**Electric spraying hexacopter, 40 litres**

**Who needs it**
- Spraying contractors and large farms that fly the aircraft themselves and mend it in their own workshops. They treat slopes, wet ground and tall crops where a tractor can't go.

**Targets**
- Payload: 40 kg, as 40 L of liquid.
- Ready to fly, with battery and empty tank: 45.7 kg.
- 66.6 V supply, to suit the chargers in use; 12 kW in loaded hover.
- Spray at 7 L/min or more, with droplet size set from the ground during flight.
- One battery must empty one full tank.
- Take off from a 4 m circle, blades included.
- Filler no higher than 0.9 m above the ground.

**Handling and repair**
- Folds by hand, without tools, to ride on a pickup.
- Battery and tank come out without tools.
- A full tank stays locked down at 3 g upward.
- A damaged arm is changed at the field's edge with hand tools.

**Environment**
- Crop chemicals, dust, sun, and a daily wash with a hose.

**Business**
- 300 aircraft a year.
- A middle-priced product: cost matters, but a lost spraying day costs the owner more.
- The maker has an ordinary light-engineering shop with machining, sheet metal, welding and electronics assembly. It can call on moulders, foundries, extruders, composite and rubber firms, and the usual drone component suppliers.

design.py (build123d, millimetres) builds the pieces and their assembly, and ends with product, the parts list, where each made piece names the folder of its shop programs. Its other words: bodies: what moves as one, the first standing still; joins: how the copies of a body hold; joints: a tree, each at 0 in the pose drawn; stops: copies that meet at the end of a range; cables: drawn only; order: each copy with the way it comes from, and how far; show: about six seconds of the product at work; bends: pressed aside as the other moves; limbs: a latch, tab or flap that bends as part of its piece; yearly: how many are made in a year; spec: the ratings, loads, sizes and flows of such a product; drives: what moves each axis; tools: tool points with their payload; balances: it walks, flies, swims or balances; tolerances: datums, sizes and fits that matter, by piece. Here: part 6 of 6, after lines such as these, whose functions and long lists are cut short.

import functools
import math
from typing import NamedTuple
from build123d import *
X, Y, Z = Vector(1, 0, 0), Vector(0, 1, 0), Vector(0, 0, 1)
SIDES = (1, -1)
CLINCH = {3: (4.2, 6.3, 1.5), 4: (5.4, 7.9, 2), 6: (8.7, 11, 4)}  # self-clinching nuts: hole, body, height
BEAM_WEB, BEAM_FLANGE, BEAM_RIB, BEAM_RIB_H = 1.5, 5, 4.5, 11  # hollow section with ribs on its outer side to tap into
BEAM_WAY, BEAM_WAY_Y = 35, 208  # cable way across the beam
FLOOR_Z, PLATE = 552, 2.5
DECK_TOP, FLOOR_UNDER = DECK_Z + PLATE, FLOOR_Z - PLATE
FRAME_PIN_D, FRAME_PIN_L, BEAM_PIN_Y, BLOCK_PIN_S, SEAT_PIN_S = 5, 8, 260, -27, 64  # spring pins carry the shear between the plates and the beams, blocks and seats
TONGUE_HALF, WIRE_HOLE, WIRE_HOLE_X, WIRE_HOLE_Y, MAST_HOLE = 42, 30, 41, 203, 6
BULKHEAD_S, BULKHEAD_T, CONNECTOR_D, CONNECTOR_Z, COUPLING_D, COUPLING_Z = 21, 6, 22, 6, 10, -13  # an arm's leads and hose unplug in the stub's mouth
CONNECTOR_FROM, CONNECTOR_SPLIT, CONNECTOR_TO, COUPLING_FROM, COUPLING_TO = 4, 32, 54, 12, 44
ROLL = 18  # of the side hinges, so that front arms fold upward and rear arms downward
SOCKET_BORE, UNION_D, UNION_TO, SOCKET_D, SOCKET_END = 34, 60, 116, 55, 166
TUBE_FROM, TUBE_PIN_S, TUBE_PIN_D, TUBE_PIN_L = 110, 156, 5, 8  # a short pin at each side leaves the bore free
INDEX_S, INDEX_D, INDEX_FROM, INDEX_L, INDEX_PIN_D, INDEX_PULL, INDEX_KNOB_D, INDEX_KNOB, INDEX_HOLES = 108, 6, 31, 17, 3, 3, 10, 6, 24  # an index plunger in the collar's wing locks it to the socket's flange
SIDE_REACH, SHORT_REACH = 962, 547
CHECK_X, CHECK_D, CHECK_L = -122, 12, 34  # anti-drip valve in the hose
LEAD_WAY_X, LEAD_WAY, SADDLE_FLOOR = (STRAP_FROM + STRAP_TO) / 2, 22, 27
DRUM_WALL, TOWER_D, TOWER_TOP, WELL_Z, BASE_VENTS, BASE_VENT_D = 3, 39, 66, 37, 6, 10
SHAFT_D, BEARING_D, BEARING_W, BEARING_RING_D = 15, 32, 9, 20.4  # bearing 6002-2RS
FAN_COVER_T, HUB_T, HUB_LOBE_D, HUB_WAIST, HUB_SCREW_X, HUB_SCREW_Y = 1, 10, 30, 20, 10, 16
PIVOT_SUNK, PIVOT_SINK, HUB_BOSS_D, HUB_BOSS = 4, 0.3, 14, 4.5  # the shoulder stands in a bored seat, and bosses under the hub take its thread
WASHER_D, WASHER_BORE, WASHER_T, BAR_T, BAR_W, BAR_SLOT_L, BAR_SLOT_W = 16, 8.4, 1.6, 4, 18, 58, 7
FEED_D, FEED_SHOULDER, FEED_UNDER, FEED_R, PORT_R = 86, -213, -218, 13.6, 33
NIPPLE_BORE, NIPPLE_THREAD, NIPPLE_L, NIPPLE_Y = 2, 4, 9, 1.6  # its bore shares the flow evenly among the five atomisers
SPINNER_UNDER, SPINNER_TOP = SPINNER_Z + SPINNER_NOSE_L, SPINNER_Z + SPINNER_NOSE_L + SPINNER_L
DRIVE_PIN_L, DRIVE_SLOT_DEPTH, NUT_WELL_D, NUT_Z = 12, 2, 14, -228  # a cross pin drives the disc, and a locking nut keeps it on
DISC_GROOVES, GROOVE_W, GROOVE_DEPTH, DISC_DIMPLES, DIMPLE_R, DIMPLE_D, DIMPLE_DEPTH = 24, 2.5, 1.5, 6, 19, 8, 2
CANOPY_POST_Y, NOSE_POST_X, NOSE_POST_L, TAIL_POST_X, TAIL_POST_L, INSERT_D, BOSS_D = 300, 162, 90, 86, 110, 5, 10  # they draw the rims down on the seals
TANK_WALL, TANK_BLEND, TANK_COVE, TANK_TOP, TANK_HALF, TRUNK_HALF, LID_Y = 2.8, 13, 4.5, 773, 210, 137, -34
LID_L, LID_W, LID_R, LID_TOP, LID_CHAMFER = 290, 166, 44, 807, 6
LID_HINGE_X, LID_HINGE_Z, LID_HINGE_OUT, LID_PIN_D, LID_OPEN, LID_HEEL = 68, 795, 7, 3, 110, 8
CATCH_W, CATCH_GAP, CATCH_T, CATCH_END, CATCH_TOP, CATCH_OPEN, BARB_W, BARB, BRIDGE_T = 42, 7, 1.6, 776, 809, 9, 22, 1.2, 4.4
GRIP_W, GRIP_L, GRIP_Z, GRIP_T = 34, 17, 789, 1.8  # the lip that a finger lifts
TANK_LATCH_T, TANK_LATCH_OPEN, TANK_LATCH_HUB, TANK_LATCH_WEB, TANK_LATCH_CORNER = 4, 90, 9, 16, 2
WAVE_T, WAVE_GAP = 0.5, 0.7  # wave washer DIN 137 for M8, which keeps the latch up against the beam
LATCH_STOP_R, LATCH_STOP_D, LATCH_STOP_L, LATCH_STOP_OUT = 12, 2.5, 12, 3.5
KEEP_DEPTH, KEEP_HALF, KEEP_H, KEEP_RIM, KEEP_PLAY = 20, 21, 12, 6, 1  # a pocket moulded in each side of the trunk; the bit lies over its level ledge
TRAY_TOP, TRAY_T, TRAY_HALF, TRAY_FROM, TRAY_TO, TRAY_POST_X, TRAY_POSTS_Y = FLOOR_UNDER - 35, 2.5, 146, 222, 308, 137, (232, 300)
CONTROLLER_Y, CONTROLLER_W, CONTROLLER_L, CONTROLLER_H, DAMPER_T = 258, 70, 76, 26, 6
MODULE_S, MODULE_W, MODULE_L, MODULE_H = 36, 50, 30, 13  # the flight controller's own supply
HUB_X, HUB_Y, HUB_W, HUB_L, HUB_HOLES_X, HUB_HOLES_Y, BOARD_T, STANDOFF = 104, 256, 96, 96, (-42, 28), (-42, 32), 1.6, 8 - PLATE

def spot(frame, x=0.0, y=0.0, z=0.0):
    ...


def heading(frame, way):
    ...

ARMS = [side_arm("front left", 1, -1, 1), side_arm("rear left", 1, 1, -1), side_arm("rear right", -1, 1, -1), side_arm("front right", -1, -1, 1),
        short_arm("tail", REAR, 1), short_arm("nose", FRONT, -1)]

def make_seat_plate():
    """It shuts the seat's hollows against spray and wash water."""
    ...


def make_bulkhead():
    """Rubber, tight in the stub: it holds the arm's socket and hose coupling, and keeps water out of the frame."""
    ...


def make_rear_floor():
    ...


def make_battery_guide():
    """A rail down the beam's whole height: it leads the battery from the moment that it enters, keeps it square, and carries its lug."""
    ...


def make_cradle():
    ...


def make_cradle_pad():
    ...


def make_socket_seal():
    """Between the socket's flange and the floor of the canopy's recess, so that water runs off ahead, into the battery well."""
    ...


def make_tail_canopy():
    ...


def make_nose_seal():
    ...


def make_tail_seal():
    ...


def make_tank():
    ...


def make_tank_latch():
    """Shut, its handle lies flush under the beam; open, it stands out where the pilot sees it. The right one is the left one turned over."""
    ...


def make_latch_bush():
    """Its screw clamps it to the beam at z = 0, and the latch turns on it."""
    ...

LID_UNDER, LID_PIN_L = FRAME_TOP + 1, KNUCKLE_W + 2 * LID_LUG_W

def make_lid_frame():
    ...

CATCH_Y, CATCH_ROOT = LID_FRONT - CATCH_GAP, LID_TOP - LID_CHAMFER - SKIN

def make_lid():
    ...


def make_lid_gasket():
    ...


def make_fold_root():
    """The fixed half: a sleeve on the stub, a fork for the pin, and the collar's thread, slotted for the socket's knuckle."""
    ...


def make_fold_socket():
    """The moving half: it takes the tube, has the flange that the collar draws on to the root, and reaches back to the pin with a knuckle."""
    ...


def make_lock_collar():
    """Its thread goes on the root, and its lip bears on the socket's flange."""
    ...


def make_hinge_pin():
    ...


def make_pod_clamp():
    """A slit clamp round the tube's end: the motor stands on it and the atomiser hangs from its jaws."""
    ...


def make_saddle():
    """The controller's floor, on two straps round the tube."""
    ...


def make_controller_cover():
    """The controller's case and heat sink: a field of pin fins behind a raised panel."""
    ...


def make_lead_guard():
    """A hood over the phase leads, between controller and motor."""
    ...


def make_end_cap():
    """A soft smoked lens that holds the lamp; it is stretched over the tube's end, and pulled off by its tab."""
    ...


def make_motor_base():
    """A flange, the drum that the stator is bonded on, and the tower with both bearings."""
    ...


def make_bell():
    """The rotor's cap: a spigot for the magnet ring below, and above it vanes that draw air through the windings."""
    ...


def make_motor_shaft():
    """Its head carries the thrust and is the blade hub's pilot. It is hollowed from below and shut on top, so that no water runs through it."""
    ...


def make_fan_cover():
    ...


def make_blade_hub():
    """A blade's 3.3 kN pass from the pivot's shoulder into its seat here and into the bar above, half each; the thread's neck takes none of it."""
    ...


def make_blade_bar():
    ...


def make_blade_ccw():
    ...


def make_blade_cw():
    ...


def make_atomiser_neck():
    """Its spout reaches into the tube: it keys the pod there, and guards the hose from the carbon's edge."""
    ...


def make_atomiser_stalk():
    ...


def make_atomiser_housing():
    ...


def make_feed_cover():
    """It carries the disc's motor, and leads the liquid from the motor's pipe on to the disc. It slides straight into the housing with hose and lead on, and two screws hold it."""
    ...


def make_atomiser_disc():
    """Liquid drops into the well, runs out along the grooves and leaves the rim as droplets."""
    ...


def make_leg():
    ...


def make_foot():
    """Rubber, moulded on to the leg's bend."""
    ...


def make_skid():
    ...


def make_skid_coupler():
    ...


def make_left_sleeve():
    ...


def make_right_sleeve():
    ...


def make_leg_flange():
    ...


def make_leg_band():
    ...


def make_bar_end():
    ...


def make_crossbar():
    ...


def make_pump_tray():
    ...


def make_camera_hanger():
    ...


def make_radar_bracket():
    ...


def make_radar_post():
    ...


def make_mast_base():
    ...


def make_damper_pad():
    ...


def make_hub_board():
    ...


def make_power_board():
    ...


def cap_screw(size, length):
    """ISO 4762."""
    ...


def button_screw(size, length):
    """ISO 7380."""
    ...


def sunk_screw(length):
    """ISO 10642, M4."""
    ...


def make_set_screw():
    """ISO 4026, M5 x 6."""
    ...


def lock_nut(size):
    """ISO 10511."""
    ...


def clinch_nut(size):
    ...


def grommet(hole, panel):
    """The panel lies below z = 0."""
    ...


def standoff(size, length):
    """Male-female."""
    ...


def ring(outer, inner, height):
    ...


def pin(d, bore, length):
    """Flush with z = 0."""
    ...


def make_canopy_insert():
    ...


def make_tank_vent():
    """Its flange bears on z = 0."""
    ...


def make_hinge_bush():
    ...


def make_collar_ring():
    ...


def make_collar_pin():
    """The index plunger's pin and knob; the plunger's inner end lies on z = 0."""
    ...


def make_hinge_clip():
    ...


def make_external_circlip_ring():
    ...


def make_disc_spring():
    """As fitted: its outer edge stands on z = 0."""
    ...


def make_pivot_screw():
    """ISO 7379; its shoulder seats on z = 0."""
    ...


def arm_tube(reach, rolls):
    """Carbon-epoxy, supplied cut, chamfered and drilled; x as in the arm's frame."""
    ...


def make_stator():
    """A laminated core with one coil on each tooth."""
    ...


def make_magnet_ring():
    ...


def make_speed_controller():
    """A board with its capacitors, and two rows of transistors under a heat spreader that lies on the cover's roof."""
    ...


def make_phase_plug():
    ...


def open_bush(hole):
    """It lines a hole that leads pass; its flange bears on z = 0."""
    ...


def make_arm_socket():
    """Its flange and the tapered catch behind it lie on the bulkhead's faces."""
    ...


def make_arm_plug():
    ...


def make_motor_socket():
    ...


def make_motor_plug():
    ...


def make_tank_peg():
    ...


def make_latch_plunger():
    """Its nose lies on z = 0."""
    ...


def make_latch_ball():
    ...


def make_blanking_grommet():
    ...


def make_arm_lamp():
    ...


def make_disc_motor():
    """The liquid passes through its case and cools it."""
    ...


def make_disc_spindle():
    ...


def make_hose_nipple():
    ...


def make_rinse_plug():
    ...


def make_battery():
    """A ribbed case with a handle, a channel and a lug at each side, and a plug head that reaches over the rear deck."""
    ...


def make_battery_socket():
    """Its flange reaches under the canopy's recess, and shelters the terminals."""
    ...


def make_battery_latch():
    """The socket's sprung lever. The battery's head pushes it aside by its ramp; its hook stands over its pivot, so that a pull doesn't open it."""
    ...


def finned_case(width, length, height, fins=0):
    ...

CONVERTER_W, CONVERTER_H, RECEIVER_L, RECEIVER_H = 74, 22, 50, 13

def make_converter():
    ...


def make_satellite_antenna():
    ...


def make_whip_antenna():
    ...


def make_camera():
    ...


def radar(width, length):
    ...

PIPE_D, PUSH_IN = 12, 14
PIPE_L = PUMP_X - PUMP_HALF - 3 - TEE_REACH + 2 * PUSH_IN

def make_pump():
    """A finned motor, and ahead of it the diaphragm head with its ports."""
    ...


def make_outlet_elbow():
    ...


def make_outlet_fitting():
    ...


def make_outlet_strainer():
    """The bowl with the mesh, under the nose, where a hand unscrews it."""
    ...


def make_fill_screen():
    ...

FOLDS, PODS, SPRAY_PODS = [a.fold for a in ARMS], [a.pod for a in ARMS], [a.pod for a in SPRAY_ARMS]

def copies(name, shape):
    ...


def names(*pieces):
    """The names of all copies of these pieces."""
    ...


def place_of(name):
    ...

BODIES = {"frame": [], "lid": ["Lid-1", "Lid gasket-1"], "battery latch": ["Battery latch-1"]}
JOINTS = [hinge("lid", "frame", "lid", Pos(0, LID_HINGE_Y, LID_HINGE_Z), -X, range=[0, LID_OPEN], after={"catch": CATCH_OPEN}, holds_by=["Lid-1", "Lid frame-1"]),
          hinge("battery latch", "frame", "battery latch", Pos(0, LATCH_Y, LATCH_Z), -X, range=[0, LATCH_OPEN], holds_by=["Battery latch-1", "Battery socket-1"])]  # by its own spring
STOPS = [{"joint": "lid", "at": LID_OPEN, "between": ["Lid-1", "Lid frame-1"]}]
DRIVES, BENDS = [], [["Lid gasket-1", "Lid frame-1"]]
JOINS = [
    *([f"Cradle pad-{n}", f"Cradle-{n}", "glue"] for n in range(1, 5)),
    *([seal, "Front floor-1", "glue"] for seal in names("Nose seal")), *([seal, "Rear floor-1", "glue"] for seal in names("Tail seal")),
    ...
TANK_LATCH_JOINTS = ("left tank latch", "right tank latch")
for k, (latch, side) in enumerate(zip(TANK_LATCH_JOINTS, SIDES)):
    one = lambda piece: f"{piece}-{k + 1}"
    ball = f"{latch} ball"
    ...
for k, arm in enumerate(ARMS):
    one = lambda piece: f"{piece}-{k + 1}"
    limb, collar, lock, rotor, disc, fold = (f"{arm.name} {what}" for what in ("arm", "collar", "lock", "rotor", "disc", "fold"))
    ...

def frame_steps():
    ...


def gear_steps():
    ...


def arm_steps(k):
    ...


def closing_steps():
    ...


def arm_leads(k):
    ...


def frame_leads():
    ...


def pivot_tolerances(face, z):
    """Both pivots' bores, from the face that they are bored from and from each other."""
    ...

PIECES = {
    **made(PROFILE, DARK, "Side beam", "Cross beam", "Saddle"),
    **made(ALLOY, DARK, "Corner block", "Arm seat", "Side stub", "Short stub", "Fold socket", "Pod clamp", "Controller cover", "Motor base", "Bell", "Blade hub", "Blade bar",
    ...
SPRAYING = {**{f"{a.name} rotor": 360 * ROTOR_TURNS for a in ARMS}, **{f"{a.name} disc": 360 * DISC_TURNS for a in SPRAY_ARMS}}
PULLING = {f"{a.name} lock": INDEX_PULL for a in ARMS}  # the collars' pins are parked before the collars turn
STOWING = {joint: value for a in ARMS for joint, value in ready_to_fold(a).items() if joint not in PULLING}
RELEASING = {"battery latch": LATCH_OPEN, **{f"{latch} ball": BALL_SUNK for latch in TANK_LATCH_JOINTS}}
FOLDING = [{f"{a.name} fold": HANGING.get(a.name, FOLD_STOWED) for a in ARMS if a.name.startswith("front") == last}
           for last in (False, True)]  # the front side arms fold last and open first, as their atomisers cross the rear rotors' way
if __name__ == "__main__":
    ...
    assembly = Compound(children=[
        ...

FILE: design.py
        *copies("Rear floor", make_rear_floor()),  # Rear floor
        *copies("Tail canopy", make_tail_canopy()),  # Tail canopy
        *copies("Battery", make_battery()),  # Battery
        *copies("Battery socket", make_battery_socket()),  # Battery socket
        *copies("Tank", make_tank()),  # Tank
        *copies("Lid frame", make_lid_frame()),  # Lid frame
        *copies("Lid", make_lid()),  # Lid
        *copies("Outlet elbow", make_outlet_elbow()),  # Outlet elbow
        *copies("Outlet strainer", make_outlet_strainer()),  # Outlet strainer
        *copies("Fill screen", make_fill_screen()),  # Fill screen
        *copies("Beam screw", button_screw(5, 8)),  # Beam screw
        *copies("Block screw", button_screw(5, 12)),  # Block screw
        *copies("Clinch nut M3", clinch_nut(3)),  # Clinch nut M3
        *copies("Clinch nut M4", clinch_nut(4)),  # Clinch nut M4
        *copies("Clinch nut M6", clinch_nut(6)),  # Clinch nut M6
        *copies("Beam grommet", grommet(BEAM_WAY, BEAM_WEB)),  # Beam grommet
        *copies("Deck grommet", grommet(WIRE_HOLE, PLATE)),  # Deck grommet
        *copies("Mast grommet", grommet(MAST_HOLE, PLATE)),  # Mast grommet
        *copies("Battery guide", make_battery_guide()),  # Battery guide
        *copies("Tank peg", make_tank_peg()),  # Tank peg
        *copies("Tank latch", make_tank_latch()),  # Tank latch
        *copies("Latch bush", make_latch_bush()),  # Latch bush
        *copies("Latch washer", ring(WASHER_D, WASHER_BORE, WAVE_T)),  # Latch washer
        *copies("Latch screw", button_screw(5, 12)),  # Latch screw
        *copies("Latch stop pin", ring(LATCH_STOP_D, 1.5, LATCH_STOP_L)),  # Latch stop pin
        *copies("Latch plunger", make_latch_plunger()),  # Latch plunger
        *copies("Latch ball", make_latch_ball()),  # Latch ball
        *copies("Guide screw", button_screw(4, 25)),  # Guide screw
        *copies("Cradle", make_cradle()),  # Cradle
        *copies("Cradle pad", make_cradle_pad()),  # Cradle pad
        *copies("Cradle screw", button_screw(4, 8)),  # Cradle screw
        *copies("Nose seal", make_nose_seal()),  # Nose seal
        *copies("Tail seal", make_tail_seal()),  # Tail seal
        *copies("Canopy screw", button_screw(3, 8)),  # Canopy screw
        *copies("Nose post", standoff(4, NOSE_POST_L)),  # Nose post
        *copies("Tail post", standoff(4, TAIL_POST_L)),  # Tail post
        *copies("Canopy insert", make_canopy_insert()),  # Canopy insert
        *copies("Floor screw", button_screw(4, 8)),  # Floor screw
        *copies("Lid gasket", make_lid_gasket()),  # Lid gasket
        *copies("Lid pin", ring(LID_PIN_D, 0, LID_PIN_L)),  # Lid pin
        *copies("Tank vent", make_tank_vent()),  # Tank vent
        *copies("Leg", make_leg()),  # Leg
        *copies("Foot", make_foot()),  # Foot
        *copies("Skid", make_skid()),  # Skid
        *copies("Skid coupler", make_skid_coupler()),  # Skid coupler
        *copies("Skid screw", button_screw(4, 6)),  # Skid screw
        *copies("Left sleeve", make_left_sleeve()),  # Left sleeve
        *copies("Right sleeve", make_right_sleeve()),  # Right sleeve
        *copies("Leg flange", make_leg_flange()),  # Leg flange
        *copies("Flange screw", button_screw(5, 10)),  # Flange screw
        *copies("Leg bolt", button_screw(5, 40)),  # Leg bolt
        *copies("Leg nut", lock_nut(5)),  # Leg nut
        *copies("Leg band", make_leg_band()),  # Leg band
        *copies("Band bolt", button_screw(4, 20)),  # Band bolt
        *copies("Band nut", lock_nut(4)),  # Band nut
        *copies("Bar end", make_bar_end()),  # Bar end
        *copies("Crossbar", make_crossbar()),  # Crossbar
        *copies("Socket screw", button_screw(5, 12)),  # Socket screw
        *copies("Power board", make_power_board()),  # Power board
        *copies("Hub board", make_hub_board()),  # Hub board
        *copies("Board standoff", ring(CLINCH[3][0], 3, PLATE + STANDOFF)),  # Board standoff
        *copies("Board screw", button_screw(3, 8)),  # Board screw
        *copies("Converter", make_converter()),  # Converter
        *copies("Converter screw", button_screw(3, 8)),  # Converter screw
        *copies("Damper pad", make_damper_pad()),  # Damper pad
        *copies("Flight controller", finned_case(CONTROLLER_W, CONTROLLER_L, CONTROLLER_H, 9)),  # Flight controller

        *copies("Receiver", finned_case(RECEIVER_L - 12, RECEIVER_L, RECEIVER_H)),  # Receiver
        *copies("Mast base", make_mast_base()),  # Mast base
        *copies("Mast screw", button_screw(3, 8)),  # Mast screw
        *copies("Satellite antenna", make_satellite_antenna()),  # Satellite antenna
        *copies("Whip antenna", make_whip_antenna()),  # Whip antenna
        *copies("Status lamp", finned_case(44, 18, 14)),  # Status lamp
        *copies("Camera hanger", make_camera_hanger()),  # Camera hanger
        *copies("Hanger screw", button_screw(4, 8)),  # Hanger screw
        *copies("Camera", make_camera()),  # Camera
        *copies("Camera lens", ring(17, 0, 1.5)),  # Camera lens
        *copies("Camera screw", button_screw(4, 8)),  # Camera screw
        *copies("Radar bracket", make_radar_bracket()),  # Radar bracket
        *copies("Obstacle radar", radar(66, 64)),  # Obstacle radar
        *copies("Terrain radar", radar(70, 62)),  # Terrain radar
        *copies("Radar screw", button_screw(4, 8)),  # Radar screw
        *copies("Radar post", make_radar_post()),  # Radar post
        *copies("Post screw", button_screw(4, 10)),  # Post screw
        *copies("Post set screw", make_set_screw()),  # Post set screw
        *copies("Pump tray", make_pump_tray()),  # Pump tray
        *copies("Tray post", standoff(4, FLOOR_UNDER - TRAY_TOP)),  # Tray post
        *copies("Tray screw", button_screw(4, 8)),  # Tray screw
        *copies("Pump", make_pump()),  # Pump
        *copies("Suction pipe", ring(PIPE_D, 9, PIPE_L)),  # Suction pipe
        *copies("Pump screw", button_screw(4, 8)),  # Pump screw
        *copies("Manifold screw", button_screw(4, 8)),  # Manifold screw
        *copies("Fold root", make_fold_root()),  # Fold root
        *copies("Fold socket", make_fold_socket()),  # Fold socket
        *copies("Lock collar", make_lock_collar()),  # Lock collar
        *copies("Collar ring", make_collar_ring()),  # Collar ring
        *copies("Collar plunger", ring(INDEX_D, INDEX_PIN_D + 0.1, INDEX_L)),  # Collar plunger
        *copies("Collar pin", make_collar_pin()),  # Collar pin
        *copies("Root screw", sunk_screw(10)),  # Root screw
        *copies("Hinge pin", make_hinge_pin()),  # Hinge pin
        *copies("Hinge clip", make_hinge_clip()),  # Hinge clip
        *copies("Hinge bush", make_hinge_bush()),  # Hinge bush
        *copies("Tube pin", pin(TUBE_PIN_D, 0, TUBE_PIN_L)),  # Tube pin
        *copies("Long tube", arm_tube(SIDE_REACH, (ROLL, -ROLL))),  # Long tube
        *copies("Short tube", arm_tube(SHORT_REACH, (90,))),  # Short tube
        *copies("Pod clamp", make_pod_clamp()),  # Pod clamp
        *copies("Saddle", make_saddle()),  # Saddle
        *copies("Controller cover", make_controller_cover()),  # Controller cover
        *copies("Speed controller", make_speed_controller()),  # Speed controller
        *copies("Lead guard", make_lead_guard()),  # Lead guard
        *copies("End cap", make_end_cap()),  # End cap
        *copies("Arm lamp", make_arm_lamp()),  # Arm lamp
        *copies("Motor base", make_motor_base()),  # Motor base
        *copies("Stator", make_stator()),  # Stator
        *copies("Magnet ring", make_magnet_ring()),  # Magnet ring
        *copies("Motor shaft", make_motor_shaft()),  # Motor shaft
        *copies("Bell", make_bell()),  # Bell
        *copies("Pinch screw", cap_screw(5, 20)),  # Pinch screw
        *copies("Key screw", cap_screw(5, 6)),  # Key screw
        *copies("Cover screw", cap_screw(3, 25)),  # Cover screw
        *copies("Guard screw", button_screw(3, 8)),  # Guard screw
        *copies("Motor screw", cap_screw(4, 12)),  # Motor screw
        *copies("Bearing outer ring", ring(BEARING_D, BEARING_RING_D + 0.2, BEARING_W)),  # Bearing outer ring
        *copies("Bearing inner ring", ring(BEARING_RING_D, SHAFT_D, BEARING_W)),  # Bearing inner ring
        *copies("Circlip", make_external_circlip_ring()),  # Circlip
        *copies("Fan cover", make_fan_cover()),  # Fan cover
        *copies("Blade hub", make_blade_hub()),  # Blade hub
        *copies("Hub screw", button_screw(4, 20)),  # Hub screw
        *copies("Blade CCW", make_blade_ccw()),  # Blade CCW
        *copies("Blade CW", make_blade_cw()),  # Blade CW
        *copies("Blade washer", ring(WASHER_D, WASHER_BORE, WASHER_T)),  # Blade washer
        *copies("Blade bar", make_blade_bar()),  # Blade bar
        *copies("Disc spring", make_disc_spring()),  # Disc spring
        *copies("Pivot screw", make_pivot_screw()),  # Pivot screw
        *copies("Atomiser neck", make_atomiser_neck()),  # Atomiser neck
        *copies("Atomiser stalk", make_atomiser_stalk()),  # Atomiser stalk
        *copies("Atomiser housing", make_atomiser_housing()),  # Atomiser housing
        *copies("Feed cover", make_feed_cover()),  # Feed cover
        *copies("Disc motor", make_disc_motor()),  # Disc motor
        *copies("Disc spindle", make_disc_spindle()),  # Disc spindle
        *copies("Atomiser disc", make_atomiser_disc()),  # Atomiser disc
        *copies("Neck screw", cap_screw(4, 35)),  # Neck screw
        *copies("Disc motor screw", button_screw(3, 12)),  # Disc motor screw
        *copies("Hose nipple", make_hose_nipple()),  # Hose nipple
        *copies("Rinse plug", make_rinse_plug()),  # Rinse plug
        *copies("Battery latch", make_battery_latch()),  # Battery latch
        *copies("Socket seal", make_socket_seal()),  # Socket seal
        *copies("Outlet fitting", make_outlet_fitting()),  # Outlet fitting
        *copies("Frame pin", pin(FRAME_PIN_D, 3, FRAME_PIN_L)),  # Frame pin
        *copies("Seat plate", make_seat_plate()),  # Seat plate
        *copies("Seat screw", button_screw(3, 8)),  # Seat screw
        *copies("Blanking grommet", make_blanking_grommet()),  # Blanking grommet
        *copies("Motor socket", make_motor_socket()),  # Motor socket
        *copies("Motor plug", make_motor_plug()),  # Motor plug
        *copies("Power module", finned_case(MODULE_W, MODULE_L, MODULE_H)),  # Power module
        *copies("Bulkhead", make_bulkhead()),  # Bulkhead
        *copies("Arm socket", make_arm_socket()),  # Arm socket
        *copies("Arm plug", make_arm_plug()),  # Arm plug
        *copies("Hose coupling", ring(COUPLING_D, 4, COUPLING_TO - COUPLING_FROM)),  # Hose coupling
        *copies("Coupling blank", ring(COUPLING_D, 0, COUPLING_TO - COUPLING_FROM)),  # Coupling blank
        *copies("Lead bush", open_bush(LEAD_WAY)),  # Lead bush
        *copies("Socket bush", open_bush(SOCKET_BORE)),  # Socket bush
        *copies("Phase plug", make_phase_plug()),  # Phase plug
        *copies("Housing screw", button_screw(3, 8)),  # Housing screw
        *copies("Drive pin", ring(GROOVE_W, 1.5, DRIVE_PIN_L)),  # Drive pin
        *copies("Disc nut", lock_nut(4)),  # Disc nut
        *copies("Anti-drip valve", ring(CHECK_D, 6.1, CHECK_L)),  # Anti-drip valve
    ])

product = {
    "name": "Agricultural spraying hexacopter, 40 litres",
    "yearly": 300,
    "pieces": PIECES,
    "bodies": BODIES,
    "joins": JOINS,
    "joints": JOINTS,
    "stops": STOPS,
    "bends": BENDS,
    "tolerances": {"Blade hub": pivot_tolerances(HUB_T, HUB_T - PIVOT_SUNK / 2), "Blade bar": pivot_tolerances(BAR_T, BAR_T / 2)},
    "limbs": [{"name": "catch", "of": "Lid-1", "box": [[-CATCH_W, CATCH_Y - GRIP_L - 4, CATCH_END - 1], [CATCH_W, CATCH_Y + 2, CATCH_ROOT - 0.5]],
               "at": [0, CATCH_Y - CATCH_T / 2, CATCH_ROOT - 0.5], "axis": [-1, 0, 0], "range": [0, CATCH_OPEN]}],
    "drives": DRIVES,
    "tools": [{"on": "Tank-1", "at": [0, LID_Y, FLOOR_Z - 30], "payload_kg": 40}],
    "balances": True,
    # Rails
    #     Each speed controller feeds its arm's lamp with 12 V.
    #   48 V, 7.5 A, limited to 8 A: a 10 A fuse and an XT30 plug -> converter -> hub -> a 3 A fuse for each pump (1.7 A), a 1 A fuse for each atomiser (0.7 A).
    #   12 V, 1.8 A of 3: the hub's step-down regulator, fused -> camera, radars, and the valve through a transistor, each behind its own fuse.
    #   5 V, 0.2 A of 1: the hub's second regulator -> flow meter and status lamp behind a fuse, and the flight controller's standby input.
    # Signals: flight controller -> hub -> a PWM line of its own to each speed controller and pump, and one to the atomisers, with a resistor for each; CAN to the two radars, which end the line.
    #   Flight controller <-> receiver: SBUS and two-way telemetry. Battery -> socket -> a second CAN pair -> flight controller. The rotors run without encoders or brakes.
    # Stop: the pilot disarms by radio; the battery's own switch, or pulling it, cuts every rail.
    "cables": [cable for k in range(len(ARMS)) for cable in arm_leads(k)] + frame_leads(),
    "order": [*frame_steps(), *gear_steps(), *(step for k in range(len(ARMS)) for step in arm_steps(k)), *closing_steps()],
    "show": [
        {"move": PULLING, "seconds": 0.1}, {"move": STOWING, "seconds": 0.5}, *({"move": folds, "seconds": 0.5} for folds in FOLDING),
        *({"move": dict.fromkeys(folds, 0), "seconds": 0.5} for folds in reversed(FOLDING)), {"move": dict.fromkeys(STOWING, 0), "seconds": 0.5},
        {"move": dict.fromkeys(PULLING, 0), "seconds": 0.1},
        {"move": {"catch": CATCH_OPEN}, "seconds": 0.1}, {"move": {"lid": LID_OPEN}, "seconds": 0.4}, {"move": {"lid": 0}, "seconds": 0.4}, {"move": {"catch": 0}, "seconds": 0.1},
        {"move": RELEASING, "seconds": 0.1}, *({"move": dict.fromkeys(TANK_LATCH_JOINTS, angle), "seconds": 0.15} for angle in (TANK_LATCH_OPEN, 0)),
        {"move": dict.fromkeys(RELEASING, 0), "seconds": 0.1},
        {"move": SPRAYING, "seconds": 2.5, "steady": True}],
    "spec": {"grams": 45700, "size": [None, None, LID_TOP], "volts": 66.6, "watts": 12000,
             "loads": [{"on": name, "newtons": 280, "way": heading(place_of(name), Z), "at": spot(place_of(name), 0, 0, TOWER_TOP)} for name in ("Motor base-1", "Motor base-5")]  # full thrust
             + [{"on": name, "newtons": 650, "way": Z, "at": [side * (TRUNK_HALF - KEEP_RIM), LID_Y, FLOOR_Z - TANK_LATCH_T]} for name, side in zip(names("Tank latch"), SIDES)],  # the full tank at 3 g upward
             "flows": [{"of": "water", "bar": 0.8, "bore": NIPPLE_BORE, "in": spot(pod, 0, NIPPLE_Y, SPINNER_TOP + NIPPLE_L - 1), "out": spot(pod, -FEED_R, 0, FEED_UNDER + 1)} for pod in SPRAY_PODS]},
}
